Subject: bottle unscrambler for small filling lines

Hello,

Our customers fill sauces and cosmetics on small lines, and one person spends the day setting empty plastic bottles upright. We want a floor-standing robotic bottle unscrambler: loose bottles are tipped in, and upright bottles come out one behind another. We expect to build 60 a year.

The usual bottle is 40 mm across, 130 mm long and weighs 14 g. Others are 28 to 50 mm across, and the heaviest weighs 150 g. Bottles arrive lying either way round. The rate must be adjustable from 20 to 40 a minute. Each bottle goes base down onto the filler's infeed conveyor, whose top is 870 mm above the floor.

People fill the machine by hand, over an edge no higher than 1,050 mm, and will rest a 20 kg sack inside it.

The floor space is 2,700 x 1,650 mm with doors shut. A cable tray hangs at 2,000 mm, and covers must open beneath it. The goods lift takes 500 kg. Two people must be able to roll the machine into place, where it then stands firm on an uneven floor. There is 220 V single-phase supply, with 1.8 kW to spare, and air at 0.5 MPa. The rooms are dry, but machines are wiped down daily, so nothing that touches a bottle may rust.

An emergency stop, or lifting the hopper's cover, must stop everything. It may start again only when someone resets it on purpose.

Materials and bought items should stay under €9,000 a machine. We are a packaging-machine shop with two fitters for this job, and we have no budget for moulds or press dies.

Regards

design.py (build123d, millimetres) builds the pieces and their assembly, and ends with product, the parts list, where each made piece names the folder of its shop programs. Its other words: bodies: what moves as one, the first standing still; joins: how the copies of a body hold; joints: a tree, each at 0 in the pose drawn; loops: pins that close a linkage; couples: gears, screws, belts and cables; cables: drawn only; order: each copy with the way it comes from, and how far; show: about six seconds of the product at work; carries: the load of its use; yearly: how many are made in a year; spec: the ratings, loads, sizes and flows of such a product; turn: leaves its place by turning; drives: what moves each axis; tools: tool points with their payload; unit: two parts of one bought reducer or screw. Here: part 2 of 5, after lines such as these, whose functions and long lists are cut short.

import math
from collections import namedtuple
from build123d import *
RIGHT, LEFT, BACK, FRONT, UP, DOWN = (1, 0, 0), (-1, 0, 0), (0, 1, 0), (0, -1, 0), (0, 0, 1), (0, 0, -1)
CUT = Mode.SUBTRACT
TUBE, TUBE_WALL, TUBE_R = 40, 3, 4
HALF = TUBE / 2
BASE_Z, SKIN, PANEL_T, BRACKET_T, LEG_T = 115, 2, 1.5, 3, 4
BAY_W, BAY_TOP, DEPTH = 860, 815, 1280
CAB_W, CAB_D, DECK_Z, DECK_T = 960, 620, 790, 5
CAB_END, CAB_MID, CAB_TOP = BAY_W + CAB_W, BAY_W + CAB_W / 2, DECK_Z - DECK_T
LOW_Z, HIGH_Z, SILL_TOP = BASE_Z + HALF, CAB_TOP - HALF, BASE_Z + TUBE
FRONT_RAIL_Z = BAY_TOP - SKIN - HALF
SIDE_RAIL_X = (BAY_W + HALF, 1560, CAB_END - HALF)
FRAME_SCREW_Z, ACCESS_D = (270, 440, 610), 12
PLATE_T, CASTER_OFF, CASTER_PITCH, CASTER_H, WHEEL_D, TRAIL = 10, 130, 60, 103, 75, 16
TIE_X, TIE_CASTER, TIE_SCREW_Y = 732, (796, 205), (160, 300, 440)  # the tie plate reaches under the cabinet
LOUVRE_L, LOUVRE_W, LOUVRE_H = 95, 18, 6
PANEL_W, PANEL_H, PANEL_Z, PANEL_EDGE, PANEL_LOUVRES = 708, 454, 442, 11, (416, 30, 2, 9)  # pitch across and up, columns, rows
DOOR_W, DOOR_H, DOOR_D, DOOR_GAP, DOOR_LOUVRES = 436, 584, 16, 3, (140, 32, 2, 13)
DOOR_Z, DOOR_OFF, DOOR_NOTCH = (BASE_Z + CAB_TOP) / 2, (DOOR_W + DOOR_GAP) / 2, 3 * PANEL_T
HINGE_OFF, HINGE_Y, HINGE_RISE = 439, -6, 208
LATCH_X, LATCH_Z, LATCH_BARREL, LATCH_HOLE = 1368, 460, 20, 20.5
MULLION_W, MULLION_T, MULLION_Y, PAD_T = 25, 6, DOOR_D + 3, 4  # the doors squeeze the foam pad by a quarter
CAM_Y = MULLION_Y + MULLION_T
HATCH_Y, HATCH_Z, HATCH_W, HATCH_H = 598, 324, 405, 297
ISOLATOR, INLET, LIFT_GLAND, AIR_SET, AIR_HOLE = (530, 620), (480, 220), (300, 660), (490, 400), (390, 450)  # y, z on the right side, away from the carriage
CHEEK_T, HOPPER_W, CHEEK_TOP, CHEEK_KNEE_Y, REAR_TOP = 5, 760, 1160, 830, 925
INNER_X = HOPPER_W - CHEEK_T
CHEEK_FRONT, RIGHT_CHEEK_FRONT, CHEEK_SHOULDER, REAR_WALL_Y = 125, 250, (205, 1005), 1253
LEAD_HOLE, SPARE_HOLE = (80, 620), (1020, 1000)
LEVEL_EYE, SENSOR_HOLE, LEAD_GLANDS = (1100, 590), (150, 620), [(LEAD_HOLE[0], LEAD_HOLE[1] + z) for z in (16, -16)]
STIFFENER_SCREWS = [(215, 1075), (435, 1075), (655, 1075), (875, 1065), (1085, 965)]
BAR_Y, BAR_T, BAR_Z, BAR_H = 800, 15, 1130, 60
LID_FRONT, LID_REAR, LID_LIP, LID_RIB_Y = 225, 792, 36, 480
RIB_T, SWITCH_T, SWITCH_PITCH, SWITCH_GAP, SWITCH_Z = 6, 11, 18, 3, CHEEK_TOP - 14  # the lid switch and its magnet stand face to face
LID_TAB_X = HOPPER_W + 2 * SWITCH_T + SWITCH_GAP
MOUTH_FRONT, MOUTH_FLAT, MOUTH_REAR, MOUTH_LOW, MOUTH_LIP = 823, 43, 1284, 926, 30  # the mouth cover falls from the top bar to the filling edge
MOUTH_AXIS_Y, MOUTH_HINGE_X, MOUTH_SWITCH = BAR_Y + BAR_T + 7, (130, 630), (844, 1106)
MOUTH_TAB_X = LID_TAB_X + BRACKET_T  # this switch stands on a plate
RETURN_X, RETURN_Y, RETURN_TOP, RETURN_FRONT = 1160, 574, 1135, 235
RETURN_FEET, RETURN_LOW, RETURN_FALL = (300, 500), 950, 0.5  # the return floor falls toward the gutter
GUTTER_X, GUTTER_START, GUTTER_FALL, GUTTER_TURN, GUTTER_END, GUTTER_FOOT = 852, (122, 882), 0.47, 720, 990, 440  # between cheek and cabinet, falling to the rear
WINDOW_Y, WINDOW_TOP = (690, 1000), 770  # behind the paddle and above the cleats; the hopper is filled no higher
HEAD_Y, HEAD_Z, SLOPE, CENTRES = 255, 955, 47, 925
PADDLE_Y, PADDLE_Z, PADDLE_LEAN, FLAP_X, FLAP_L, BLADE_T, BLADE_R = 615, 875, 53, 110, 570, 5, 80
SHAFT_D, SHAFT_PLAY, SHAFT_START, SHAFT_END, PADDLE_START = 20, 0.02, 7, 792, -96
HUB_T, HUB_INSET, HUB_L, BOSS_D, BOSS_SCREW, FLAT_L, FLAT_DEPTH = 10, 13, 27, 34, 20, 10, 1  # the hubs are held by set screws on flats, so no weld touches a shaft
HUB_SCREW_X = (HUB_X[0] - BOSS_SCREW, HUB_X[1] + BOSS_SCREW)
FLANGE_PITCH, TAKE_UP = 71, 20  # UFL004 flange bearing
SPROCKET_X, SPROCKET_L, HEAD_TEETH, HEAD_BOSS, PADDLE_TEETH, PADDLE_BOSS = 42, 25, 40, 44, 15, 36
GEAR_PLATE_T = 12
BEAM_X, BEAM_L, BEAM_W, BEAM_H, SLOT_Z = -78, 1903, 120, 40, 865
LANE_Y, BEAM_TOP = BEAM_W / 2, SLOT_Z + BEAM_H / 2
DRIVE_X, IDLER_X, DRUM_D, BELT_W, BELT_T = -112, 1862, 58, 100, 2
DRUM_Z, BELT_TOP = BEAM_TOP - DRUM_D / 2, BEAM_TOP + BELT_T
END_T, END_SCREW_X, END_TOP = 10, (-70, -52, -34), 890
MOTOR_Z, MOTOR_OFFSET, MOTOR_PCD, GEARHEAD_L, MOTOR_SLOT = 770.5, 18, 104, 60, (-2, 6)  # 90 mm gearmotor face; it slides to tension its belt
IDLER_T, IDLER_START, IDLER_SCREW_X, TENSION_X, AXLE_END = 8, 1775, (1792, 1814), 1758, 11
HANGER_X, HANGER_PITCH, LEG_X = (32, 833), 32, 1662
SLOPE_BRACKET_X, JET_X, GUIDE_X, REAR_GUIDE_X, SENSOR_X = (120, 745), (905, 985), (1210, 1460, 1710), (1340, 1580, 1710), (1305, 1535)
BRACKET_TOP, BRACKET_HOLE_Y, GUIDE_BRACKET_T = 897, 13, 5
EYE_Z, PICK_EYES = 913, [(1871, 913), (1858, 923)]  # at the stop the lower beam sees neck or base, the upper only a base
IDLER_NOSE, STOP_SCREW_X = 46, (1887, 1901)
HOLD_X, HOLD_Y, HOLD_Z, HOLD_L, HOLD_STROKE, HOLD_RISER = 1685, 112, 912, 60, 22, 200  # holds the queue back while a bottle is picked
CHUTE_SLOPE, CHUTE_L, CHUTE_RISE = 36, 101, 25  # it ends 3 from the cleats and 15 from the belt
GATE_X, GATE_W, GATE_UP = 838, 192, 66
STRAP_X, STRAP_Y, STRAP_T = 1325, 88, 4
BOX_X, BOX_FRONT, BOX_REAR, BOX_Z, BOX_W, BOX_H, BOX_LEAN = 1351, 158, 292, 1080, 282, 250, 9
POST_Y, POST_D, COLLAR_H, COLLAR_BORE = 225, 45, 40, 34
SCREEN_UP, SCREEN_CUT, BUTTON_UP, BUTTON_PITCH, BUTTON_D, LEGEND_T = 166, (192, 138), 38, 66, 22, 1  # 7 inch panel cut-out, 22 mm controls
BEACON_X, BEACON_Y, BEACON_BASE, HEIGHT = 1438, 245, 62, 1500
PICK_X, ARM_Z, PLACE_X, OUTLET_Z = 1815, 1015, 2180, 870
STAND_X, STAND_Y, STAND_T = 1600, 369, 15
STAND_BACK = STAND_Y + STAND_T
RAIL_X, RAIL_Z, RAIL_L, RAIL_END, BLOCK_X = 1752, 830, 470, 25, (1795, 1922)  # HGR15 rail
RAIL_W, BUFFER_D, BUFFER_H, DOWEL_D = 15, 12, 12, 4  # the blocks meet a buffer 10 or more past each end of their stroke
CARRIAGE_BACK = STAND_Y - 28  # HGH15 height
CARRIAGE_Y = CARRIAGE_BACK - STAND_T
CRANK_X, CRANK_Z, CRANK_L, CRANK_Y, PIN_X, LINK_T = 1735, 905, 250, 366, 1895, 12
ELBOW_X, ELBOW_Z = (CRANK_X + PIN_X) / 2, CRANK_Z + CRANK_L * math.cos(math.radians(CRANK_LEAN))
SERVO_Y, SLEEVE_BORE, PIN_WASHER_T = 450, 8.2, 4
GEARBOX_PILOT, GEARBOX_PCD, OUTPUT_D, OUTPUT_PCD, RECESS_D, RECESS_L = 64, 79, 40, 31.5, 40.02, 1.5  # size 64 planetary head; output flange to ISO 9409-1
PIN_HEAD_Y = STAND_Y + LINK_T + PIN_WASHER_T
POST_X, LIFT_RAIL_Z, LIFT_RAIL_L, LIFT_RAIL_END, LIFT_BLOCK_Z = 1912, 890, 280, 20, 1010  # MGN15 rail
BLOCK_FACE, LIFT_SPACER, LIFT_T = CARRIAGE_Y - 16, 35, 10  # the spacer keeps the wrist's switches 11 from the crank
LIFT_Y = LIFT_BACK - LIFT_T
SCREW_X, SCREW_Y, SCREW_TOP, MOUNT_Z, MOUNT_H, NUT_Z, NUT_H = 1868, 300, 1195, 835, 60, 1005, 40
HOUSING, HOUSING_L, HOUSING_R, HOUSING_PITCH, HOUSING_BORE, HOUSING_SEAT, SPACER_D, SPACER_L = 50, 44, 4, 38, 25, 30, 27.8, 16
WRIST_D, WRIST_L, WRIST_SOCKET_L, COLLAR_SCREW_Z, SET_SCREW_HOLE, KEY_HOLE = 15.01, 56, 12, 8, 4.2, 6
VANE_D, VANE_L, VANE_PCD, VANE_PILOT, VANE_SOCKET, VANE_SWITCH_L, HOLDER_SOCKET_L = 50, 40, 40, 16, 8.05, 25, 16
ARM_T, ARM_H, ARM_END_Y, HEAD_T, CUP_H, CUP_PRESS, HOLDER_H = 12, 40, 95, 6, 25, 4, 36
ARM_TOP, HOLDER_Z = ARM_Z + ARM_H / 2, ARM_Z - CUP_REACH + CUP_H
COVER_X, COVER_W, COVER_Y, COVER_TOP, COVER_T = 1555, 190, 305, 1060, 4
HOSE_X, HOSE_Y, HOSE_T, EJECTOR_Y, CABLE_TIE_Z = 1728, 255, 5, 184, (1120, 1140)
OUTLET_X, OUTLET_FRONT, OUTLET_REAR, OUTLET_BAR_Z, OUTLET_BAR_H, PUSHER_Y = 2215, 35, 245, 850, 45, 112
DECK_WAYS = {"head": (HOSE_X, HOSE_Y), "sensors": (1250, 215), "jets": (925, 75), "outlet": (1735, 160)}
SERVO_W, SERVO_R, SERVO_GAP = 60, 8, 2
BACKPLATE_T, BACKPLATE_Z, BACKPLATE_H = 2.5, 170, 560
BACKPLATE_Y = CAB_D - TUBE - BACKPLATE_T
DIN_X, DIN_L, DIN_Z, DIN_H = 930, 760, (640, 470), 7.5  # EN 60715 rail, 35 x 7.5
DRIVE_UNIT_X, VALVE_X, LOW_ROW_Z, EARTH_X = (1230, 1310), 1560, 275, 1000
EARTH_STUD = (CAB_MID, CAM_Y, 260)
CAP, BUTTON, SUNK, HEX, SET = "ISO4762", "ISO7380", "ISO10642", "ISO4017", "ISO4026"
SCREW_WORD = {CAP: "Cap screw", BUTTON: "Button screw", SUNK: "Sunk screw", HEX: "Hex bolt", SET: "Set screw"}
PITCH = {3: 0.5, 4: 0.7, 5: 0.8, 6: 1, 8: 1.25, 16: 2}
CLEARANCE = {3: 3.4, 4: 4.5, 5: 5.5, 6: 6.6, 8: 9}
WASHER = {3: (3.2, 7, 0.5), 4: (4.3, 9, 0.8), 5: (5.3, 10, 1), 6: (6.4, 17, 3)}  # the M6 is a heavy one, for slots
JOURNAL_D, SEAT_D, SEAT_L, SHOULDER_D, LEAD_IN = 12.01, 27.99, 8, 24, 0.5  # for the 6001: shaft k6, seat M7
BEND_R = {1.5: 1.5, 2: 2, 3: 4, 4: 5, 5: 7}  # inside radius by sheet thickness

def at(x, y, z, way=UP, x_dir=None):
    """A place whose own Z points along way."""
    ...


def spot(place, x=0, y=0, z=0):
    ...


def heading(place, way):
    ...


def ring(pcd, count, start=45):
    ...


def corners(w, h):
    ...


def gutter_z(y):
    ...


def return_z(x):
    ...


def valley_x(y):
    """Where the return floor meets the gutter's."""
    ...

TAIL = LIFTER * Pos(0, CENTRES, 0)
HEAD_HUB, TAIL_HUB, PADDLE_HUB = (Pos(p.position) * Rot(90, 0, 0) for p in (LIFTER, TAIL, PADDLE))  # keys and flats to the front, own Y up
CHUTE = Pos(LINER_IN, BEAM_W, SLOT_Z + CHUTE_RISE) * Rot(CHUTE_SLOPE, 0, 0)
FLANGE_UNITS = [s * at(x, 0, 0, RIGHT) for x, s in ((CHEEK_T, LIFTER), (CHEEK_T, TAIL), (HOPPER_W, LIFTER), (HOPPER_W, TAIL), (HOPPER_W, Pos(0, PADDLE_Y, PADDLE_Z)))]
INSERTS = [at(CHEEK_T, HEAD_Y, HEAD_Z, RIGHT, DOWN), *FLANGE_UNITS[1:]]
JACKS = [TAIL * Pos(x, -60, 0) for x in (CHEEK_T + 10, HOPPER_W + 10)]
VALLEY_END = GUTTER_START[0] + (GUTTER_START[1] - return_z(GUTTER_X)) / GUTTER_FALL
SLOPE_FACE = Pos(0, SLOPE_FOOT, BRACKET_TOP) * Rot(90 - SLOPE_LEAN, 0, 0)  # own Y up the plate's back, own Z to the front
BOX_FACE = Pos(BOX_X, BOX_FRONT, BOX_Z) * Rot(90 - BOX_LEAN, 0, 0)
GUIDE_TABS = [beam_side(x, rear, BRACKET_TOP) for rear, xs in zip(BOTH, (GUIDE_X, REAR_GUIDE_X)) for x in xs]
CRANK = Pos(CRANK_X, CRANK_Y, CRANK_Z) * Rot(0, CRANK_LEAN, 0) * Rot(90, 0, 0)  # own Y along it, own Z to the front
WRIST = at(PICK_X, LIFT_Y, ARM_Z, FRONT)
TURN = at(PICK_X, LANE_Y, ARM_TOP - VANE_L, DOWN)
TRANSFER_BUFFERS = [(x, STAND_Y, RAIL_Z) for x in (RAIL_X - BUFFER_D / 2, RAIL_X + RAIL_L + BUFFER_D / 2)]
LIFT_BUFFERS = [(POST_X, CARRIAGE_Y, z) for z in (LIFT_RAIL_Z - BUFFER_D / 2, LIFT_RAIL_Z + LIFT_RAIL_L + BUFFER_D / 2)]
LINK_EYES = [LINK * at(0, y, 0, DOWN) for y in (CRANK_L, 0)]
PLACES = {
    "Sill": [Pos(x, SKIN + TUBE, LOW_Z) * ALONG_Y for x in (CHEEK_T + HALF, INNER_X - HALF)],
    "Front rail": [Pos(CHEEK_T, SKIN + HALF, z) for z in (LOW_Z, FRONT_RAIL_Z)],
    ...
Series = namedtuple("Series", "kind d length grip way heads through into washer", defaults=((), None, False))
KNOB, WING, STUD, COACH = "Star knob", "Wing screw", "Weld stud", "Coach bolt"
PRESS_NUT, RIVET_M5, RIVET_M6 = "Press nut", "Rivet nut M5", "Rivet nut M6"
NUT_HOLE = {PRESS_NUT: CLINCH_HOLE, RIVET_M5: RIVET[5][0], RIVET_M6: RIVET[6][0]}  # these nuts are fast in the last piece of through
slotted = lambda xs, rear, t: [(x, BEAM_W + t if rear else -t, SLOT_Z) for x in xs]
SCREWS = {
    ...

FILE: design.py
    **{f"insert {k + 1}": Series(SET, 5, 6, 0, heading(p, RIGHT), [spot(p, -16, 0, 25)], [], "Flange bearing insert") for k, p in enumerate(INSERTS)},
    "left jack block": Series(CAP, 5, 25, 20, LEFT, [spot(JACKS[0], 10, 7.5, z) for z in (-13, 13)], ["Jack block"], "Left cheek"),
    "right jack block": Series(CAP, 5, 25, 20, LEFT, [spot(JACKS[1], 10, 7.5, z) for z in (-13, 13)], ["Jack block"], "Right cheek"),
    **{f"jack {k + 1}": Series(HEX, 8, 50, 17.5, heading(p, BACK), [spot(p, 0, -17.5, 0)], [], "Jack block") for k, p in enumerate(JACKS)},
    **{f"roller {k + 1}": Series(SET, 6, 8, 0, BACK, [spot(p, x, 0, BOSS_D / 2) for x in HUB_SCREW_X], [], "Roller hub") for k, p in enumerate((HEAD_HUB, TAIL_HUB))},
    "head sprocket": Series(SET, 6, 12, 0, DOWN, [spot(HEAD_HUB, SPROCKET_X + 8, HEAD_BOSS / 2)], [], "Head sprocket"),
    "paddle sprocket": Series(SET, 6, 8, 0, DOWN, [spot(PADDLE_HUB, SPROCKET_X + 8, PADDLE_BOSS / 2)], [], "Paddle sprocket"),
    "motor collar": Series(SET, 5, 8, 0, DOWN, [spot(PADDLE_HUB, PADDLE_START + 5.5, 18)], [], "Lifter motor output"),
    "lifter motor": Series(CAP, 6, 30, CHEEK_T + GEAR_PLATE_T, LEFT, [(CHEEK_T, PADDLE_Y + y, PADDLE_Z + z) for y, z in ring(75, 4)], ["Left cheek", "Gearmotor plate"], "Lifter motor"),
    "bearing plate": Series(CAP, 5, 20, END_T + 2, BACK, slotted(END_SCREW_X, False, END_T), ["Bearing plate"], "Slot nut"),
    "motor plate": Series(CAP, 5, 20, END_T + 2, FRONT, slotted(END_SCREW_X, True, END_T), ["Motor plate"], "Slot nut"),
    "belt motor": Series(CAP, 6, 80, END_T + GEARHEAD_L, FRONT, [(DRIVE_X + x, BEAM_W + END_T, MOTOR_Z + z) for x, z in ring(MOTOR_PCD, 4)], ["Belt motor"], "Nut M6", True),
    "roller pulley": Series(SET, 4, 8, 0, RIGHT, [(DRIVE_X - 13, BEAM_W + END_T + 6, DRUM_Z)], [], "Roller pulley"),
    "motor pulley": Series(SET, 4, 6, 0, RIGHT, [(DRIVE_X - 13, BEAM_W + END_T + 6, MOTOR_Z + MOTOR_OFFSET)], [], "Motor pulley"),
    "belt guard": Series(CAP, 4, 8, PANEL_T, DOWN, [(DRIVE_X + x, BEAM_W + END_T / 2, END_TOP + PANEL_T) for x in (-24, 24)], ["Belt guard"], "Motor plate"),
    "gusset cheek": Series(CAP, 5, 8, 3, RIGHT, [(-3, 100, z) for z in (795, 740, 700)], ["Gusset"], "Left cheek"),
    "gusset plate": Series(BUTTON, 6, 12, 3, BACK, [(-36, BEAM_W - 3, z) for z in (780, 803)], ["Gusset"], "Motor plate"),
    "front idler plate": Series(CAP, 5, 16, IDLER_T + 2, BACK, slotted(IDLER_SCREW_X, False, IDLER_T), [], "Slot nut"),
    "rear idler plate": Series(CAP, 5, 16, IDLER_T + 2, FRONT, slotted(IDLER_SCREW_X, True, IDLER_T), [], "Slot nut"),
    "front axle": Series(BUTTON, 6, 20, IDLER_T, BACK, [(IDLER_X, -IDLER_T, DRUM_Z)], ["Idler plate"], "Idler axle"),
    "rear axle": Series(BUTTON, 6, 20, IDLER_T, FRONT, [(IDLER_X, BEAM_W + IDLER_T, DRUM_Z)], ["Idler plate"], "Idler axle"),
    "front tension block": Series(CAP, 5, 20, 14, BACK, slotted([TENSION_X], False, 12), ["Tension block"], "Slot nut"),
    "rear tension block": Series(CAP, 5, 20, 14, FRONT, slotted([TENSION_X], True, 12), ["Tension block"], "Slot nut"),
    "tracking": Series(HEX, 5, 40, 13, RIGHT, [(IDLER_START - 40, y, SLOT_Z - 12) for y in (-6, BEAM_W + 6)], [], "Tension block"),
    "hanger beam": Series(CAP, 5, 12, 6, BACK, slotted([x + s * HANGER_PITCH / 2 for x in HANGER_X for s in (-1, 1)], False, 4), ["Hanger plate"], "Slot nut", True),
    "hanger frame": Series(CAP, 6, 25, 4 + SKIN + TUBE_WALL, BACK, [(x + s * HANGER_PITCH / 2, -4, FRONT_RAIL_Z) for x in HANGER_X for s in (-1, 1)], ["Hanger plate", "Front skin", "Front rail"], RIVET_M6, True),
    "leg deck": Series(BUTTON, 5, 10, 4, DOWN, [(LEG_X + x, y, DECK_Z + 4) for x in (-12, 12) for y in (46, BEAM_W - 46)], ["Conveyor leg"], "Deck"),
    "front leg": Series(CAP, 5, 12, 6, BACK, slotted([LEG_X - 12, LEG_X + 12], False, 4), ["Conveyor leg"], "Slot nut"),
    "rear leg": Series(CAP, 5, 12, 6, FRONT, slotted([LEG_X - 12, LEG_X + 12], True, 4), ["Conveyor leg"], "Slot nut"),
    "chute": Series(BUTTON, 5, 10, SKIN + 2, FRONT, slotted([HOPPER_W / 2 + k * 300 for k in (-1, 0, 1)], True, SKIN), ["Chute"], "Slot nut"),
    "plate brackets": Series(KNOB, 5, 12, GUIDE_BRACKET_T + 2, BACK, slotted(SLOPE_BRACKET_X, False, GUIDE_BRACKET_T), ["Guide bracket"], "Slot nut"),
    "front brackets": Series(CAP, 5, 12, GUIDE_BRACKET_T + 2, BACK, slotted(JET_X + GUIDE_X, False, GUIDE_BRACKET_T), ["Guide bracket"], "Slot nut"),
    "rear brackets": Series(CAP, 5, 12, GUIDE_BRACKET_T + 2, FRONT, slotted(REAR_GUIDE_X, True, GUIDE_BRACKET_T), ["Guide bracket"], "Slot nut"),
    "front posts": Series(KNOB, 5, 12, 6, BACK, slotted(SENSOR_X, False, 4), [], "Slot nut"),
    "rear posts": Series(KNOB, 5, 12, 6, FRONT, slotted(SENSOR_X, True, 4), [], "Slot nut"),
    "guides": Series(CAP, 5, 10, 3, DOWN, [spot(p, 0, BRACKET_HOLE_Y, 3) for p in GUIDE_TABS[:3] + GUIDE_TABS[4:]], [], "Guide bracket", True),
    "guide knob": Series(KNOB, 5, 12, 3, DOWN, [spot(GUIDE_TABS[3], 0, BRACKET_HOLE_Y, 3)], [], "Guide bracket", True),
    "front eye plate": Series(BUTTON, 4, 10, 4, BACK, [(x, -IDLER_T - 4, END_TOP - 10) for x, _ in PICK_EYES], ["Eye plate"], "Idler plate"),
    "rear eye plate": Series(BUTTON, 4, 10, 4, FRONT, [(x, BEAM_W + IDLER_T + 4, END_TOP - 10) for x, _ in PICK_EYES], ["Eye plate"], "Idler plate"),
    "hold-back bracket": Series(BUTTON, 5, 10, BRACKET_T, DOWN, [(HOLD_X + x, HOLD_RISER + 30, DECK_Z + BRACKET_T) for x in (-10, 10)], [], "Deck", True),
    "hold-back": Series(CAP, 3, 20, 16, DOWN, [(HOLD_X, HOLD_Y + y, HOLD_Z + 16) for y in (24, 48)], ["Hold-back cylinder"], "Hold-back bracket"),
    "sloping plate": Series(CAP, 5, 10, BRACKET_T, DOWN, [(x, BRACKET_HOLE_Y, BRACKET_TOP + BRACKET_T) for x in SLOPE_BRACKET_X], [], "Guide bracket", True),
    "gate": Series(WING, 5, 10, SKIN + BRACKET_T, heading(SLOPE_FACE, DOWN), [spot(SLOPE_FACE, GATE_X + GATE_W / 2 + s * 66, GATE_UP + 22, SKIN + BRACKET_T) for s in (-1, 1)], ["Sloping plate"], PRESS_NUT, True),
    "jets": Series(CAP, 5, 12, 6, DOWN, [(x, BRACKET_HOLE_Y, BRACKET_TOP + 6) for x in JET_X], ["Air jet"], "Guide bracket"),
    "jet valve": Series(CAP, 4, 16, 12, DOWN, [(1010 + x, 30, DECK_Z + 12) for x in (-9, 9)], ["Jet valve"], "Deck"),
    "amplifier plate": Series(BUTTON, 5, 10, STRAP_T, DOWN, [(STRAP_X, y, DECK_Z + STRAP_T) for y in (48, 84)], ["Amplifier plate"], "Deck"),
    "amplifier": Series(CAP, 3, 6, 2.5, DOWN, [(STRAP_X + x, STRAP_Y + 45, DECK_Z + STRAP_T + 2.5) for x in (-23, 23)], ["Fibre amplifier"], "Amplifier plate"),
    "bottle stop": Series(CAP, 4, 30, 20, DOWN, [(x, BEAM_W + IDLER_T / 2, END_TOP + 20) for x in STOP_SCREW_X], ["Bottle stop"], "Idler plate"),
    "post flange": Series(CAP, 5, 16, PLATE_T, DOWN, [(BOX_X + x, POST_Y + y, DECK_Z + PLATE_T) for x, y in ring(74, 4)], ["Post flange"], "Deck"),
    "post collar": Series(SET, 6, 10, 0, BACK, [(BOX_X, POST_Y - POST_D / 2 - 10, BOX_Z - COLLAR_H + 10)], [], "Post collar"),
    "box": Series(BUTTON, 5, 10, SKIN, DOWN, [(BOX_X + x, POST_Y + y, BOX_Z + SKIN) for x, y in ring(50, 4)], ["Screen box"], "Post collar"),
    "box cover": Series(BUTTON, 5, 8, PANEL_T + SKIN, FRONT, [(BOX_X + x, BOX_REAR + PANEL_T, BOX_Z + BOX_H / 2 + z) for x, z in corners(BOX_W - 40, BOX_H - 26)], ["Box cover", "Screen box"], PRESS_NUT),
    "screen": Series(BUTTON, 4, 6, SKIN, heading(BOX_FACE, UP), [spot(BOX_FACE, x, SCREEN_UP + y, -SKIN) for x, y in corners(210, 70)], ["Screen box"], "Touch screen"),
    "beacon": Series(BUTTON, 4, 10, SKIN, UP, [(BEACON_X + x, BEACON_Y + y, BOX_Z + BOX_H - SKIN) for x, y in ring(56, 3, 0)], ["Screen box"], "Beacon base"),
    "stand foot": Series(CAP, 8, 30, STAND_T + DECK_T, DOWN, [(STAND_X + x, STAND_BACK + y, DECK_Z + STAND_T) for x in (22, 78) for y in (45, 115)], ["Stand foot", "Deck"], "Nut M8"),
    "stand leg": Series(CAP, 6, 35, STAND_T + DECK_T + TUBE_WALL, DOWN, [(SIDE_RAIL_X[2], STAND_BACK + 76, DECK_Z + STAND_T)], ["Stand foot", "Deck", "Side rail"], RIVET_M6),
    "stand plate": Series(CAP, 6, 30, STAND_T, BACK, [(STAND_X + x, STAND_Y, DECK_Z + STAND_T / 2) for x in (22, 78, 200)], ["Stand plate"], "Stand foot"),
    "transfer rail": Series(CAP, 4, 16, 9.7, BACK, [(RAIL_X + RAIL_END + 60 * k, STAND_Y - 9.7, RAIL_Z) for k in range(8)], ["Transfer rail"], "Stand plate"),
    "transfer servo": Series(CAP, 4, 14, 4, FRONT, [(CRANK_X + x, STAND_BACK + 4, CRANK_Z + z) for x, z in ring(GEARBOX_PCD, 8, -22.5)[:6]], ["Transfer servo"], "Stand plate"),
    "crank": Series(CAP, 5, 20, STAND_T - RECESS_L, BACK, [spot(CRANK, x, y, STAND_T) for x, y in ring(OUTPUT_PCD, 8, 0)], ["Crank"], "Transfer servo output"),
    "crank pin": Series(CAP, 8, 30, PIN_HEAD_Y - CRANK_Y, FRONT, [(ELBOW_X, PIN_HEAD_Y, ELBOW_Z)], [], "Crank"),
    "carriage pin": Series(CAP, 8, 55, PIN_HEAD_Y - CARRIAGE_BACK, FRONT, [(PIN_X, PIN_HEAD_Y, CRANK_Z)], [], "Carriage"),
    "link caps": Series(CAP, 3, 8, PANEL_T, FRONT, [spot(p, x, y, PANEL_T) for p in LINK_EYES for x, y in ring(38, 3, 90)], ["Link cap"], "Link"),
    "transfer buffers": Series(CAP, 4, 20, BUFFER_H, BACK, [Vector(p) + Vector(FRONT) * BUFFER_H for p in TRANSFER_BUFFERS], ["Buffer"], "Stand plate"),
    "lift buffers": Series(CAP, 4, 20, BUFFER_H, BACK, [Vector(p) + Vector(FRONT) * BUFFER_H for p in LIFT_BUFFERS], ["Buffer"], "Carriage"),
    "carriage": Series(CAP, 4, 20, STAND_T, BACK, [(b + x, CARRIAGE_Y, RAIL_Z + z) for b in BLOCK_X for x, z in corners(26, 26)], ["Carriage"], "Transfer block", True),
    "lift rail": Series(CAP, 3, 12, 5.5, BACK, [(POST_X, CARRIAGE_Y - 5.5, LIFT_RAIL_Z + LIFT_RAIL_END + 40 * k) for k in range(7)], ["Lift rail"], "Carriage"),
    "motor mount": Series(CAP, 5, 25, STAND_T, FRONT, [(SCREW_X + x, CARRIAGE_BACK, MOUNT_Z + 30 + z) for x, z in corners(32, 24)], ["Carriage"], "Motor mount"),
    "lift servo": Series(CAP, 4, 12, 5, UP, [(SCREW_X + x, SCREW_Y + y, MOUNT_Z - 5) for x, y in ring(46, 2)], ["Lift servo"], "Motor mount"),
    "screw support": Series(CAP, 3, 16, 9, DOWN, [(SCREW_X + x, SCREW_Y + y, MOUNT_Z + MOUNT_H + 9) for x, y in ring(35, 4)], ["Screw support"], "Motor mount"),
    "ball nut": Series(CAP, 4, 16, 10, DOWN, [(SCREW_X + x, SCREW_Y + y, NUT_Z + NUT_H + 10) for x, y in ring(32, 4)], ["Ball nut"], "Nut block"),
    "nut block": Series(CAP, 4, 20, LIFT_T, BACK, [(SCREW_X + x, LIFT_Y, NUT_Z + 14 + z) for x, z in corners(32, 14)], ["Lift plate"], "Nut block", True),  # tightened last, once the nut has found its line
    "lift plate": Series(CAP, 3, 50, LIFT_T + LIFT_SPACER, BACK, [(POST_X + x, LIFT_Y, LIFT_BLOCK_Z + z) for x, z in corners(25, 25)], ["Lift plate", "Lift spacer"], "Lift block", True),
    "wrist actuator": Series(SUNK, 4, 16, LIFT_T, BACK, [spot(WRIST, x, y) for x, y in ring(VANE_PCD, 3, 90)], ["Lift plate"], "Wrist actuator"),
    "wrist housing": Series(CAP, 4, 55, HOUSING_L + BRACKET_T, BACK, [spot(WRIST, x, y, HOUSING_L + BRACKET_T) for x, y in corners(HOUSING_PITCH, HOUSING_PITCH)], ["Wrist cap", "Wrist housing"], "Lift plate"),
    "wrist collar": Series(SET, 4, 8, 0, DOWN, [spot(WRIST, 0, 11, COLLAR_SCREW_Z)], [], "Wrist collar"),
    "arm": Series(SUNK, 4, 20, 8, FRONT, [spot(WRIST, 0, y, WRIST_L - 8) for y in (-15, 15)], ["Wrist shaft"], "Arm"),
    "head plate": Series(CAP, 4, 16, HEAD_T, DOWN, [(PICK_X, ARM_END_Y + y, ARM_TOP + HEAD_T) for y in (10, 30)], ["Head plate"], "Arm"),
    "turn actuator": Series(CAP, 4, 12, HEAD_T, DOWN, [spot(TURN, x, y, -VANE_L - HEAD_T) for x, y in ring(VANE_PCD, 3, 90)], ["Head plate"], "Turn actuator"),
    "cup holder": Series(SET, 4, 10, 1, BACK, [(PICK_X, LANE_Y - 13, HOLDER_Z + 28)], [], "Cup holder"),
    "stand cover": Series(BUTTON, 5, 10, COVER_T, DOWN, [(COVER_X + x, COVER_Y - 16, DECK_Z + COVER_T) for x in (50, 130)], ["Stand cover"], "Deck"),
    "hose bar": Series(BUTTON, 5, 12, HOSE_T + COVER_T, DOWN, [(HOSE_X, COVER_Y + y, COVER_TOP + HOSE_T) for y in (16, 31)], ["Hose bar", "Stand cover"], PRESS_NUT),
    "ejector": Series(CAP, 3, 20, 16, DOWN, [(HOSE_X, EJECTOR_Y + y, COVER_TOP + HOSE_T + 16) for y in (-12, 12)], ["Ejector"], "Hose bar"),
    "outlet bar": Series(CAP, 6, 30, STAND_T, FRONT, [(OUTLET_X + BAR_T / 2, STAND_BACK, OUTLET_BAR_Z + z) for z in (11, 34)], ["Stand plate"], "Outlet bar"),
    "outlet floor": Series(BUTTON, 5, 20, BAR_T + BRACKET_T, LEFT, [(OUTLET_X + BAR_T, y, OUTLET_BAR_Z + 6) for y in (60, 140, 220)], ["Outlet bar", "Outlet floor"], PRESS_NUT),
    "pusher": Series(CAP, 3, 20, 17, DOWN, [(PLACE_X, PUSHER_Y + y, OUTLET_Z + 17) for y in (20, 100)], ["Pusher cylinder"], "Outlet floor"),
    "pusher pad": Series(SUNK, 4, 12, 8, BACK, [(PLACE_X + x, PUSHER_Y - 20, OUTLET_Z + 9) for x in (-13, 13)], ["Pusher pad"], "Pusher rods"),
    "back-up sensor": Series(CAP, 3, 20, 12, BACK, [(OUTLET_X + BAR_T / 2, OUTLET_FRONT - 12, OUTLET_BAR_Z + OUTLET_BAR_H / 2 + z) for z in (-12, 12)], ["Back-up sensor"], "Outlet bar"),
    "backplate": Series(BUTTON, 6, 16, BACKPLATE_T + TUBE_WALL, BACK, [(x, BACKPLATE_Y, BACKPLATE_Z + z) for x in SIDE_RAIL_X[::2] for z in (40, BACKPLATE_H - 40)], ["Backplate", "Rear post"], RIVET_M6),
    "DIN rails": Series(BUTTON, 5, 6, 1 + BACKPLATE_T, BACK, [(DIN_X + x, BACKPLATE_Y - 1, z) for x in (8, DIN_L / 2 + 100, DIN_L - 8) for z in DIN_Z], ["DIN rail", "Backplate"], PRESS_NUT),
    "servo drives": Series(CAP, 5, 10, 4 + BACKPLATE_T, BACK, [(x, BACKPLATE_Y - 4, LOW_ROW_Z + z) for x in DRIVE_UNIT_X for z in (-86, 86)], ["Servo drive", "Backplate"], PRESS_NUT),
    "valve bank": Series(CAP, 5, 25, 20 + BACKPLATE_T, BACK, [(VALVE_X + x, BACKPLATE_Y - 20, LOW_ROW_Z) for x in (-68, 68)], ["Valve bank", "Backplate"], PRESS_NUT),
    "earth bar": Series(CAP, 5, 12, 7 + BACKPLATE_T, BACK, [(EARTH_X + x, BACKPLATE_Y - 7, LOW_ROW_Z) for x in (-50, 50)], ["Earth bar", "Backplate"], PRESS_NUT),
    "earth stud": Series(CAP, 5, 6, 1, FRONT, [Vector(EARTH_STUD) + Vector(BACK)], ["Earth lug"], "Mullion"),
    "isolator": Series(CAP, 4, 16, 6, LEFT, [(CAB_END + SKIN + 4, ISOLATOR[0] + y, ISOLATOR[1] + z) for y, z in corners(48, 48)], ["Isolator knob", "Side panel"], "Isolator body"),
    "air set": Series(CAP, 5, 8, 3 + SKIN, LEFT, [(CAB_END + SKIN + 3, AIR_SET[0] + y, AIR_SET[1] + 45) for y in (-45, 45)], ["Air set", "Side panel"], PRESS_NUT),
}

# Screws, washers and nuts take their places from the series.
COPIES = {}
for joint, s in SCREWS.items():
    lift = WASHER[s.d][2] if s.washer else 0
    for head in s.heads if s.kind else ():
        face = Plane(Vector(head), z_dir=-Vector(s.way)).location
        name = f"{SCREW_WORD[s.kind]} M{s.d}x{s.length}" if s.kind in SCREW_WORD else s.kind
        items = [("screws", name, face * Pos(0, 0, lift))] + [("washers", f"Washer M{s.d}", face)] * s.washer
        if s.into in ("Slot nut", *NUT_HOLE):
            items.append(("nuts", s.into, at(*spot(face, z=-s.grip), tuple(s.way))))
        elif s.into == f"Nut M{s.d}":
            items.append(("nuts", s.into, face * at(0, 0, -s.grip, DOWN)))
        for role, name, place in items:
            PLACES.setdefault(name, []).append(place)
            COPIES.setdefault((joint, role), []).append(f"{name}-{len(PLACES[name])}")
PLACES[COACH] = [FLANGE_UNITS[3] * at(0, s * FLANGE_PITCH / 2, -CHEEK_T, DOWN) for s in (-1, 1)]  # their squares lie in line with the slots

# Dowels are pressed right through their first piece, starting at its far face. They locate the second piece, or a rail is pushed against them
Dowels = namedtuple("Dowels", "d length way starts first second", defaults=(None,))
DOWELS = {
    "stand foot": Dowels(8, DECK_T + STAND_T, UP, [(STAND_X + x, STAND_BACK + y, CAB_TOP) for x, y in ((50, 80), (200, 105))], "Deck", "Stand foot"),
    "stand plate": Dowels(6, 24, BACK, [(STAND_X + x, STAND_Y, DECK_Z + STAND_T / 2) for x in (50, 184)], "Stand plate", "Stand foot"),
    "transfer rail": Dowels(DOWEL_D, STAND_T + 3, FRONT, [(RAIL_X + x, STAND_BACK, RAIL_Z - (RAIL_W + DOWEL_D) / 2) for x in (55, RAIL_L / 2, RAIL_L - 55)], "Stand plate"),
    "lift rail": Dowels(DOWEL_D, STAND_T + 3, FRONT, [(POST_X + (RAIL_W + DOWEL_D) / 2, CARRIAGE_BACK, LIFT_RAIL_Z + z) for z in (40, LIFT_RAIL_L - 40)], "Carriage"),
    "motor mount": Dowels(DOWEL_D, 20, FRONT, [(SCREW_X, CARRIAGE_BACK, MOUNT_Z + z) for z in (8, MOUNT_H - 8)], "Carriage", "Motor mount"),
    "wrist housing": Dowels(DOWEL_D, 16, FRONT, [spot(WRIST, s * HOUSING_PITCH / 2, 0, -LIFT_T) for s in (-1, 1)], "Lift plate", "Wrist housing")}
for joint, s in DOWELS.items():
    name = f"Dowel {s.d}x{s.length}"
    for start in s.starts:
        PLACES.setdefault(name, []).append(at(*start, s.way))
        COPIES.setdefault((joint, "dowels"), []).append(f"{name}-{len(PLACES[name])}")


# ======================================================================== Features that many pieces share
Hole = namedtuple("Hole", "at way d depth thread sink")
HOLES, REAMED = {}, {}


def block(x0, x1, y0, y1, z0, z1, mode=Mode.ADD):
    with Locations((min(x0, x1), min(y0, y1), min(z0, z1))):
        Box(abs(x1 - x0), abs(y1 - y0), abs(z1 - z0), align=Align.MIN, mode=mode)


def rod(d, start, way, length, mode=Mode.ADD):
    with Locations(Plane(start, z_dir=way)):
        Cylinder(d / 2, length, align=(Align.CENTER, Align.CENTER, Align.MIN), mode=mode)


def outline(points, radius=0):
    with BuildSketch() as shape:
        Polygon(*points, align=None)
        if radius:
            fillet(shape.vertices(), radius)
    return shape.sketch


def rounded(w, h, radius, x=0, y=0):
    with BuildSketch() as shape:
        with Locations((x, y)):
            RectangleRounded(w, h, radius)
    return shape.sketch


def slot(a, b, width):
    with BuildSketch() as shape:
        SlotCenterPoint((Vector(a) + Vector(b)) / 2, b, width)
    return shape.sketch


def hexagon(flats):
    with BuildSketch() as shape:
        RegularPolygon(flats / 2, 6, major_radius=False)
    return shape.sketch


def wrapped(*circles):
    """Circles as (centre, radius), anticlockwise, and the tangents that join them: a lever, or a chain's run. One of negative radius presses from outside."""
    centres, radii = [Vector(c) for c, _ in circles], [r for _, r in circles]
    outward = [(centres[k] - centres[k - 1]).normalized().rotate(Axis.Z, -math.degrees(math.acos((radii[k - 1] - radii[k]) / (centres[k] - centres[k - 1]).length))) for k in range(len(circles))]
    with BuildSketch() as shape:
        with BuildLine():
            for k, (centre, r, arrive, leave) in enumerate(zip(centres, radii, outward, outward[1:] + outward[:1])):
                turn = math.degrees(math.atan2(arrive.cross(leave).Z, arrive.dot(leave))) % math.copysign(360, r)
                Line(centres[k - 1] + arrive * radii[k - 1], centre + arrive * r)
                ThreePointArc(centre + arrive * r, centre + arrive.rotate(Axis.Z, turn / 2) * r, centre + leave * r)
        make_face()
    return shape.sketch


def folded(path, t):
    """Section of a folded sheet: one face follows path, and the metal lies to its left."""
    points = [Vector(p) for p in path]
    ways = [(b - a).normalized() for a, b in zip(points, points[1:])]
    lefts = [Vector(-w.Y, w.X) for w in ways]
    others = [p + (a + b) * (t / (1 + a.dot(b))) for p, a, b in zip(points, lefts[:1] + lefts, lefts + lefts[-1:])]
    with BuildSketch() as shape:
        Polygon(*points, *others[::-1], align=None)
        for p, q, a, b in zip(points[1:], others[1:], ways, ways[1:]):
            outer, inner = (p, q) if a.cross(b).Z > 0 else (q, p)
            fillet(shape.vertices().sort_by_distance(inner)[0], BEND_R[t])
            fillet(shape.vertices().sort_by_distance(outer)[0], BEND_R[t] + t)
    return shape.sketch


def along_x(sketch, x0, x1, mode=Mode.ADD):
    """Extrudes a sketch in y and z."""
    extrude(Plane.YZ.offset(x0) * sketch, x1 - x0, RIGHT, mode=mode)


def along_y(sketch, y0, y1, mode=Mode.ADD):
    """Extrudes a sketch in x and z."""
    extrude(Plane.XZ.offset(-y0) * sketch, y1 - y0, BACK, mode=mode)


def along_z(sketch, z0, z1, mode=Mode.ADD):
    """Extrudes a sketch in x and y."""
    extrude(Plane.XY.offset(z0) * sketch, z1 - z0, UP, mode=mode)


def turned(profile, mode=Mode.ADD):
    """Revolves (diameter, z) points about Z; a third number chamfers that corner."""
    with BuildSketch() as half:
        Polygon(*[(p[0] / 2, p[1]) for p in profile], align=None)
        for d, z, size in (p for p in profile if len(p) > 2):
            chamfer(half.vertices().sort_by_distance((d / 2, z))[0], size)
    revolve(Plane.XZ * half.sketch, Axis.Z, mode=mode)


def seat(d, z_mouth, z_floor, x=0, y=0):
    """A bore along Z with a lead-in at its mouth."""
    way = math.copysign(1, z_floor - z_mouth)
    rod(d, (x, y, z_mouth), (0, 0, way), abs(z_floor - z_mouth), CUT)
    add(Solid.make_cone(d / 2 + LEAD_IN, d / 2, LEAD_IN, Plane((x, y, z_mouth), z_dir=(0, 0, way))), mode=CUT)


def round_corners(part, radius, *points):
    """Rounds the corners of a sheet that a hand meets; each point lies in the middle of the sheet's thickness."""
    fillet([part.edges().sort_by_distance(point)[0] for point in points], radius)


def own(name, x, y, z):
    """A point of the machine in the coordinates of a piece's first copy."""
    return spot(PLACES[name][0].inverse(), x, y, z)


def screw_holes(name, part):
    """Drills, countersinks and taps the piece for every series that names it, and notes the holes in HOLES."""
    room, holes, tools = part.bounding_box(), {}, []
    for back in (place.inverse() for place in PLACES[name]):
        for s in (s for s in SCREWS.values() if name == s.into or name in s.through):
            way, tapped = heading(back, tuple(s.way)), name == s.into
            for head in s.heads:
                start = spot(back, *head) + way * (s.grip if tapped else 0)
                reach = 1.5 if tapped else s.grip
                if not all(lo - reach <= v <= hi + reach for lo, v, hi in zip(room.min, start, room.max)):
                    continue
                faces = sorted(h for p, _ in part.find_intersection_points(Axis(start, way)) if (h := (p - start).dot(way)) > -0.01)
                if len(faces) < 2 or faces[0] > reach:
                    continue
                entry, key = start + way * faces[0], tuple(round(v) for v in start)
                if tapped:
                    wall, pitch = faces[1] - faces[0], PITCH[s.d]
                    thread = math.ceil(s.length - s.grip + 1.5 * pitch)
                    blind = wall > thread + 2 * pitch + s.d / 2 + 1
                    holes[key] = Hole(entry, way, s.d, thread + 2 * pitch, thread, 0) if blind else Hole(entry, way, s.d, wall, wall, 0)
                else:
                    last = max(f for f in faces if f < s.grip + 0.01)
                    holds_nut = s.into in NUT_HOLE and name == s.through[-1]
                    d = NUT_HOLE[s.into] if holds_nut else CLEARANCE[s.d]
                    sink = d + 2 * LEAD_IN if holds_nut and s.into != PRESS_NUT else 2.3 * s.d * (s.kind == SUNK and not round(faces[0]))
                    holes[key] = Hole(entry, way, d, last - faces[0], 0, sink)
    for h in holes.values():
        mouth = Plane(h.at, z_dir=h.way)
        if h.depth > h.thread > 0:
            core = (h.d - PITCH[h.d]) / 2
            tools += [Solid.make_cylinder(h.d / 2, h.thread, mouth), Solid.make_cylinder(core, h.depth - h.thread, mouth.offset(h.thread)), Solid.make_cone(core, 0, 0.6 * core, mouth.offset(h.depth))]
        else:
            tools.append(Solid.make_cylinder(h.d / 2, h.depth + 1, mouth))
        if h.sink:
            tools.append(Solid.make_cone(h.sink / 2, 1, h.sink / 2 - 1, mouth))
    HOLES[name] = list(holes.values())
    add(tools, mode=CUT)


def dowel_holes(name, part):
    """Reams the piece for the dowels that name it, and notes the holes in REAMED; a blind one ends in the drill's cone."""
    back, REAMED[name] = PLACES[name][0].inverse(), []
    for s in (s for s in DOWELS.values() if name in (s.first, s.second)):
        way = heading(back, s.way)
        for start in (spot(back, *p) for p in s.starts):
            near, far = sorted(h for p, _ in part.find_intersection_points(Axis(start, way)) if (h := (p - start).dot(way)) > -0.01)[:2]
            blind, core = far > s.length + 5, s.d / 2 - 0.15
            mouth, depth = Plane(start + way * near, z_dir=way), (s.length + 1.5 if blind else far) - near
            rod(s.d, mouth.origin, way, depth, CUT)
            if blind:
                add([Solid.make_cylinder(core, 0.5, mouth.offset(depth)), Solid.make_cone(core, 0, 0.6 * core, mouth.offset(depth + 0.5))], mode=CUT)
            REAMED[name].append((mouth.origin, way, s.d, depth, blind))


def louvres(pitch_x, pitch_z, columns, rows):
    """Hoods pressed out of the face y = 0 toward the front, open downward."""
    hood = Solid.make_wedge(LOUVRE_L, LOUVRE_H, LOUVRE_W, LOUVRE_H, 0, LOUVRE_L - LOUVRE_H, 0)
    hoods = [Pos(p.position.X + LOUVRE_L / 2, 0, p.position.Y - LOUVRE_W / 2) * Rot(0, 0, 180) * hood for p in GridLocations(pitch_x, pitch_z, columns, rows).local_locations]
    add(hoods)
    add([Pos(0, PANEL_T, 0) * h for h in hoods], mode=CUT)


def frame_tube(name, length, access=()):
    with BuildPart() as p:
        along_x(rounded(TUBE, TUBE, TUBE_R), 0, length)
        along_x(rounded(TUBE - 2 * TUBE_WALL, TUBE - 2 * TUBE_WALL, TUBE_R - TUBE_WALL), 0, length, CUT)
        for x in access:
            rod(ACCESS_D, (x, 0, HALF), DOWN, TUBE_WALL, CUT)
        screw_holes(name, p.part)
    return p.part


def bar(name, x0, x1, y0, y1, z0, z1):
    with BuildPart() as p:
        block(x0, x1, y0, y1, z0, z1)
        screw_holes(name, p.part)
    return p.part


# ======================================================================== Frames, feet and skins
def make_sill():
    return frame_tube("Sill", DEPTH - TUBE - 2 * SKIN)


def make_front_rail():
    return frame_tube("Front rail", BAY_W - CHEEK_T)


def make_bay_post():
    return frame_tube("Bay post", FRONT_RAIL_Z - HALF - SILL_TOP, [z - SILL_TOP for z in FRAME_SCREW_Z])


def make_cross_tube():
    return frame_tube("Cross tube", INNER_X - CHEEK_T - 2 * TUBE)


def make_front_post():
    return frame_tube("Front post", CAB_TOP - BASE_Z)


def make_rear_post():
    return frame_tube("Rear post", CAB_TOP - BASE_Z)


def make_long_rail():
    return frame_tube("Long rail", CAB_W - 2 * TUBE)


def make_side_rail():
    return frame_tube("Side rail", CAB_D - 2 * TUBE)


def make_mullion():
    return bar("Mullion", -MULLION_W / 2, MULLION_W / 2, 0, MULLION_T, 0, HIGH_Z - HALF - SILL_TOP)


def make_door_pad():
    return bar("Door pad", -MULLION_W / 2, MULLION_W / 2, -PAD_T, 0, -280, 20)


def make_foot_plate():
    nose, shoulder, end, half = 22, 40, CASTER_OFF + 48, 50
    with BuildPart() as p:
        along_z(outline([(-nose, -nose), (shoulder, -half), (end, -half), (end, half), (shoulder, half), (-nose, nose)], 8), 0, PLATE_T)
        screw_holes("Foot plate", p.part)
    return p.part


def make_tie_plate():
    """Welded under the hopper's sill and screwed under the cabinet's side rail, it keeps the two frames square."""
    width, wing, start, end = BAY_W - TIE_X, BAY_W + TUBE - TIE_X, TIE_SCREW_Y[0] - 30, TIE_SCREW_Y[-1] + 20
    with BuildPart() as p:
        along_z(outline([(0, 0), (width, 0), (width, start), (wing, start), (wing, end), (0, end)], 3), 0, PLATE_T)
        screw_holes("Tie plate", p.part)
    return p.part


def make_levelling_foot():
    with BuildPart() as p:
        turned([(0, 0), (120, 0), (120, 10, 3), (36, 18), (30, 26), (16, 26), (16, 190, 1.5), (0, 190)])
    return p.part

def make_caster_fork():
    axle_z = WHEEL_D / 2 - CASTER_H
    with BuildPart() as p:
        along_z(rounded(84, 84, 8), -3, 0)
        rod(56, (0, 0, -3), DOWN, 17)
        for y in (-19, 16):
            along_y(outline([(-20, -18), (TRAIL - 9, axle_z - 10), (TRAIL + 11, axle_z - 8), (22, -18)], 3), y, y + 3)
        rod(10, (TRAIL, -22, axle_z), BACK, 44)
        screw_holes("Caster fork", p.part)
    return p.part


def make_caster_wheel():
    with BuildPart() as p:
        turned([(10.2, -15.5), (22, -15.5), (24, -9), (52, -9), (54, -14), (WHEEL_D, -14, 4), (WHEEL_D, 14, 4), (54, 14), (52, 9), (24, 9), (22, 15.5), (10.2, 15.5)])
    return p.part


def make_front_skin():
    height, lap = BAY_TOP - BASE_Z, 26
    with BuildPart() as p:
        along_x(folded([(BEAM_W, height), (0, height), (0, 0)], SKIN), 0, BAY_W - CHEEK_T)
        along_y(rounded(PANEL_W - 2 * lap, PANEL_H - 2 * lap, 8, BAY_W / 2 - CHEEK_T, PANEL_Z - BASE_Z), 0, SKIN, CUT)
        for x, z in corners(90, 70):  # spare holes
            rod(5, own("Front skin", BAY_W / 2 + x, 0, 748 + z), BACK, SKIN, CUT)
        screw_holes("Front skin", p.part)
    return p.part


def make_front_panel():
    with BuildPart() as p:
        block(-PANEL_W / 2, PANEL_W / 2, 0, PANEL_T, -PANEL_H / 2, PANEL_H / 2)
        screw_holes("Front panel", p.part)
        louvres(*PANEL_LOUVRES)
    return p.part


def make_side_hatch():
    with BuildPart() as p:
        along_z(rounded(HATCH_W, HATCH_H, 4), 0, PANEL_T)
        screw_holes("Side hatch", p.part)
    return p.part


def door_tray():
    """A louvred face with four flanges and open corners."""
    w, h, notch = DOOR_W / 2, DOOR_H / 2, DOOR_NOTCH
    along_z(folded([(-w, DOOR_D), (-w, 0), (w, 0), (w, DOOR_D)], PANEL_T), notch - h, h - notch)
    along_x(folded([(DOOR_D, h), (0, h), (0, -h), (DOOR_D, -h)], PANEL_T), notch - w, w - notch)
    louvres(*DOOR_LOUVRES)


def make_left_door():
    with BuildPart() as p:
        door_tray()
    return p.part


def make_right_door():
    with BuildPart() as p:
        door_tray()
        rod(LATCH_HOLE, own("Right door", LATCH_X, 0, LATCH_Z), BACK, PANEL_T, CUT)
        screw_holes("Right door", p.part)
    return p.part


def make_door_tongue():
    # Reaches behind the right door, so that one latch shuts both
    return bar("Door tongue", -10, 10, 0, SKIN, 40, 240)


def make_hinge_pin_half(hand):
    """Right-hand (1) or left-hand (-1); both have the pin upward, so that the door rests on them."""
    with BuildPart() as p:
        rod(10, (0, 0, 0), DOWN, 27)
        block(0, 13 * hand, 1, -HINGE_Y, -27, 0)
        rod(5, (0, 0, 0), UP, 20)
    return p.part


def make_hinge_door_half(hand):
    with BuildPart() as p:
        rod(10, (0, 0, 0), UP, 27)
        block(-13 * hand, 0, 1, -HINGE_Y, 0, 27)
        rod(5.1, (0, 0, 0), UP, 21, CUT)
    return p.part


def make_latch_body():
    with BuildPart() as p:
        along_y(wrapped(((0, 0), 16), ((0, -88), 9)), -7, 0)
        rod(28, (0, -16, 0), BACK, 9)
        rod(LATCH_BARREL, (0, 0, 0), BACK, CAM_Y - 0.2)
        rod(10.1, (0, -16, 0), BACK, 50, CUT)
        screw_holes("Latch body", p.part)
    return p.part


def make_latch_handle():
    with BuildPart() as p:
        along_y(wrapped(((0, 0), 12), ((0, -92), 6)), -46, -36)
        fillet(p.edges().group_by(Axis.Y)[0], 3)
        rod(20, (0, -36, 0), BACK, 20)
        rod(10, (0, -16, 0), BACK, 16 + CAM_Y)
        block(-3.5, 3.5, CAM_Y, CAM_Y + 2, -3.5, 3.5)
        screw_holes("Latch handle", p.part)
    return p.part


def make_latch_cam():
    with BuildPart() as p:
        along_y(slot((-28, 0), (0, 0), 19), 0, 4)
        chamfer(p.edges().group_by(Axis.Y)[0], 1.5, 3)  # ramp that draws the doors onto the pad
        block(-3.55, 3.55, 0, 2.2, -3.55, 3.55, CUT)
        rod(CLEARANCE[5], (0, 0, 0), BACK, 4, CUT)
    return p.part


def make_partition():
    with BuildPart() as p:
        block(0, SKIN, TUBE + 6, CAB_D, BASE_Z, CAB_TOP)
        for d, place in ((32, SENSOR_HOLE), *[(16.5, gland) for gland in LEAD_GLANDS]):
            rod(d, (0, *place), RIGHT, SKIN, CUT)
        screw_holes("Partition", p.part)
    return p.part


def make_side_panel():
    with BuildPart() as p:
        block(0, SKIN, SKIN, CAB_D, BASE_Z, CAB_TOP)
        for d, place in ((16.5, INLET), (16.5, LIFT_GLAND), (12, ISOLATOR), (32, AIR_HOLE)):
            rod(d, (0, *place), RIGHT, SKIN, CUT)
        screw_holes("Side panel", p.part)
    return p.part


def make_rear_panel():
    return bar("Rear panel", 0, CAB_W, 0, SKIN, 0, CAB_TOP - BASE_Z)


def make_cabinet_floor():
    return bar("Cabinet floor", 0, CAB_W, 1, CAB_D - 2 * TUBE - 1, 0, SKIN)


def servo_outline(out, x=0, y=0):
    return rounded(SERVO_W + 2 * out, SERVO_W + 2 * out, SERVO_R + out, x, y)


def make_deck():
    with BuildPart() as p:
        block(0, CAB_W, 0, CAB_D, 0, DECK_T)
        along_z(servo_outline(SERVO_GAP, CRANK_X - BAY_W, SERVO_Y), 0, DECK_T, CUT)
        for x, y in [(BOX_X, POST_Y), *DECK_WAYS.values()]:
            rod(32, (x - BAY_W, y, 0), UP, DECK_T, CUT)
        screw_holes("Deck", p.part)
        dowel_holes("Deck", p.part)
    return p.part


# ======================================================================== Hopper, hood and return chute
def take_up_slots():
    """For the tail bearing's bolts and its shaft."""
    for z, width in ((-FLANGE_PITCH / 2, 9), (FLANGE_PITCH / 2, 9), (0, SHAFT_D + 4)):
        a, b = (spot(TAIL, 0, s * TAKE_UP / 2, z) for s in (-1, 1))
        along_x(slot((a.Y, a.Z), (b.Y, b.Z), width), 0, CHEEK_T, CUT)


def make_left_cheek():
    with BuildPart() as p:
        along_x(outline([(0, BASE_Z), (DEPTH, BASE_Z), (DEPTH, REAR_TOP), (CHEEK_KNEE_Y, CHEEK_TOP), (CHEEK_FRONT, CHEEK_TOP), (CHEEK_FRONT, BAY_TOP), (0, BAY_TOP)]), 0, CHEEK_T)
        fillet(p.edges().filter_by(Axis.X).sort_by_distance((0, CHEEK_FRONT, CHEEK_TOP))[0], 40)
        along_x(rounded(HATCH_W - 50, HATCH_H - 50, 10, HATCH_Y, HATCH_Z), 0, CHEEK_T, CUT)
        take_up_slots()
        rod(SHAFT_D + 10, (0, PADDLE_Y, PADDLE_Z), RIGHT, CHEEK_T, CUT)
        rod(32, (0, *LEAD_HOLE), RIGHT, CHEEK_T, CUT)
        screw_holes("Left cheek", p.part)
    return p.part


def make_right_cheek():
    """Its front edge lies 4 under the chute, so that a second row of bottles passes over it into the gutter."""
    front, ledge, (shoulder_y, shoulder_z) = TUBE + 2 * SKIN, BAY_TOP - SKIN - 1, CHEEK_SHOULDER
    under_chute = [(y, round(CHUTE.position.Z - 4 + (y - BEAM_W) * math.tan(math.radians(CHUTE_SLOPE)))) for y in (shoulder_y, CHEEK_FRONT)]
    with BuildPart() as p:
        along_x(outline([(front, BASE_Z), (DEPTH, BASE_Z), (DEPTH, REAR_TOP), (CHEEK_KNEE_Y, CHEEK_TOP), (RIGHT_CHEEK_FRONT, CHEEK_TOP), (RIGHT_CHEEK_FRONT, shoulder_z),
                         CHEEK_SHOULDER, *under_chute, (CHEEK_FRONT, ledge), (front, ledge)], 3), 0, CHEEK_T)
        along_x(outline([*[(y, round(gutter_z(y)) - 3) for y in WINDOW_Y], *[(y, WINDOW_TOP) for y in WINDOW_Y[::-1]]], 5), 0, CHEEK_T, CUT)
        take_up_slots()
        for d, y, z in ((SHAFT_D + 4, HEAD_Y, HEAD_Z), (SHAFT_D + 4, PADDLE_Y, PADDLE_Z), (12.5, *LEVEL_EYE), (12.5, *SPARE_HOLE), (32, *LEAD_HOLE)):
            rod(d, (0, y, z), RIGHT, CHEEK_T, CUT)
        screw_holes("Right cheek", p.part)
    return p.part


def make_cheek_stiffener():
    with BuildPart() as p:
        for a, b in zip(STIFFENER_SCREWS[:1] + STIFFENER_SCREWS[2:], STIFFENER_SCREWS[2:]):
            along_x(slot(a, b, 30), 0, 6)
        screw_holes("Cheek stiffener", p.part)
    return p.part


def make_drip_tray():
    # Closes the bay under the lifter
    return bar("Drip tray", 2, INNER_X - CHEEK_T - 2, 4, REAR_WALL_Y - TUBE, 0, SKIN)


def make_rear_wall():
    width, flange = INNER_X - CHEEK_T, DEPTH - REAR_WALL_Y
    with BuildPart() as p:
        along_z(folded([(0, flange), (0, 0), (width, 0), (width, flange)], SKIN), 0, REAR_TOP - SILL_TOP - SKIN)
        screw_holes("Rear wall", p.part)
    return p.part


def make_rear_rim():
    return bar("Rear rim", -350, 350, 0, 6, -15, 15)


def make_top_bar():
    return bar("Top bar", 0, INNER_X - CHEEK_T, 0, BAR_T, 0, BAR_H)


def make_lid():
    with BuildPart() as p:
        along_x(folded([(0, LID_LIP), (0, 0), (LID_REAR - LID_FRONT, 0)], SKIN), -SKIN, HOPPER_W + SKIN)
        round_corners(p.part, 8, *[(x, SKIN / 2, LID_LIP) for x in (-SKIN, HOPPER_W + SKIN)])
        along_y(folded([(HOPPER_W, 0), (LID_TAB_X, 0), (LID_TAB_X, SWITCH_Z - CHEEK_TOP - 12)], SKIN), *[LID_RIB_Y - LID_FRONT + s * SWITCH_PITCH for s in (-1, 1)])  # carries the magnet
        screw_holes("Lid", p.part)
    return p.part


def make_lid_rib():
    return bar("Lid rib", -370, 370, -15, 15, -RIB_T, 0)


def make_hinge_rib():
    # Takes the hinges' screws under the lid's rear edge
    return bar("Hinge rib", -370, 370, -40, 0, -RIB_T, 0)


def make_mouth_cover():
    """Keeps hands from the paddle; its rear lip is the handle."""
    rear, low = MOUTH_REAR - MOUTH_FRONT, MOUTH_LOW - CHEEK_TOP
    with BuildPart() as p:
        along_x(folded([(0, 0), (MOUTH_FLAT, 0), (rear, low), (rear, low - MOUTH_LIP)], SKIN), -SKIN, HOPPER_W + SKIN)
        round_corners(p.part, 8, *[(x, rear + SKIN / 2, low - MOUTH_LIP) for x in (-SKIN, HOPPER_W + SKIN)])
        along_y(folded([(HOPPER_W, 0), (MOUTH_TAB_X, 0), (MOUTH_TAB_X, MOUTH_SWITCH[1] - CHEEK_TOP - 12)], SKIN), *[MOUTH_SWITCH[0] - MOUTH_FRONT + s * SWITCH_PITCH for s in (-1, 1)])  # carries the magnet
        screw_holes("Mouth cover", p.part)
    return p.part


def make_mouth_rib():
    # Takes the hinges' screws under the mouth cover's front edge
    return bar("Mouth rib", -370, 370, 0, 40, -RIB_T, 0)


def make_switch_plate():
    """Carries the mouth cover's switch, and is held by the top bar's screws."""
    (y, z), front, top = MOUTH_SWITCH, BAR_Y - 2, CHEEK_TOP - 3
    with BuildPart() as p:
        along_x(outline([(front, z - 12), (y + 20, z - 12), (y + 20, z + 12), (front + 24, top), (front, top)], 3), 0, BRACKET_T)
        screw_holes("Switch plate", p.part)
    return p.part


def make_lid_hinge_fixed_leaf():
    with BuildPart() as p:
        rod(13, (-12, 0, 0), RIGHT, 24)
        rod(5, (-24, 0, 0), RIGHT, 48)
        block(-12, 12, 2, 7, 0, 7)
        block(-24, 24, 4, 7, 6, 20)
        screw_holes("Lid hinge fixed leaf", p.part)
    return p.part


def make_lid_hinge_lid_leaf():
    with BuildPart() as p:
        for x in (-24, 12):
            rod(13, (x, 0, 0), RIGHT, 12)
            block(x, x + 12, -7, -1, -7, -2)
        block(-24, 24, -23, -6, -7, -4)
        rod(5, (-24, 0, 0), RIGHT, 48, CUT)
        screw_holes("Lid hinge lid leaf", p.part)
    return p.part


def switch_half(name):
    with BuildPart() as p:
        along_z(rounded(2 * SWITCH_PITCH, 20, 2), 0, SWITCH_T)
        screw_holes(name, p.part)
    return p.part


def make_lid_magnet():
    return switch_half("Lid magnet")


def make_lid_switch():
    return switch_half("Lid switch")


def make_return_wall():
    width, height, flange_y, low = RETURN_X - HOPPER_W, RETURN_TOP - DECK_Z, 490, RETURN_LOW - DECK_Z
    with BuildPart() as p:
        along_z(folded([(width, BEAM_W + 4), (width, RETURN_Y), (0, RETURN_Y), (0, flange_y)], SKIN), 0, height)
        block(0, 3 * SKIN, flange_y, RETURN_Y, 0, low, CUT)
        block(0, GUTTER_X - HOPPER_W - 4, flange_y, RETURN_Y, 0, 35, CUT)  # headroom over the gutter
        block(width - SKIN, width, BEAM_W, RETURN_FRONT, low, height, CUT)
        round_corners(p.part, 12, (width - SKIN / 2, RETURN_FRONT, height), (width - SKIN / 2, BEAM_W + 4, low))
        screw_holes("Return wall", p.part)
    return p.part


def sloping_floor(name, corners_in_plan, level):
    with BuildPart() as p:
        along_z(outline([tuple(own(name, x, y, level(x, y)))[:2] for x, y in corners_in_plan]), -SKIN, 0)
    return p.part


def make_return_floor():
    """Both floors fall by more than 25 degrees, so that a bottle slides back to the hopper whichever way it lies."""
    x0, x1, y0, y1, corner = GUTTER_X, RETURN_X - SKIN - 1, BEAM_W + 16, RETURN_Y - SKIN - 0.2, 4
    return sloping_floor("Return floor", [(valley_x(y0), y0), (x1, y0), (x1, y1 - corner), (x1 - corner, y1), (x0, y1), (x0, VALLEY_END)], lambda x, y: return_z(x))


def make_gutter_floor():
    x0, x1, y0 = HOPPER_W + 0.5, GUTTER_X - 0.1, GUTTER_START[0]
    return sloping_floor("Gutter floor", [(x0, y0), (valley_x(y0) - 0.1, y0), (x1, VALLEY_END), (x1, GUTTER_TURN - 1), (x0, GUTTER_END - 3)], lambda x, y: gutter_z(y))


def make_gutter_wall():
    """Its slanted end turns the bottles through the window."""
    with BuildPart() as p:
        along_z(folded([(HOPPER_W, GUTTER_END + 50), (HOPPER_W, GUTTER_END), (GUTTER_X, GUTTER_TURN), (GUTTER_X, round(VALLEY_END) + 4)], SKIN), 0, return_z(GUTTER_X) - SKIN - 0.1 - GUTTER_FOOT)
        screw_holes("Gutter wall", p.part)
    return p.part


def make_return_foot():
    return bar("Return foot", 0, 36, -20, 20, 0, 3)
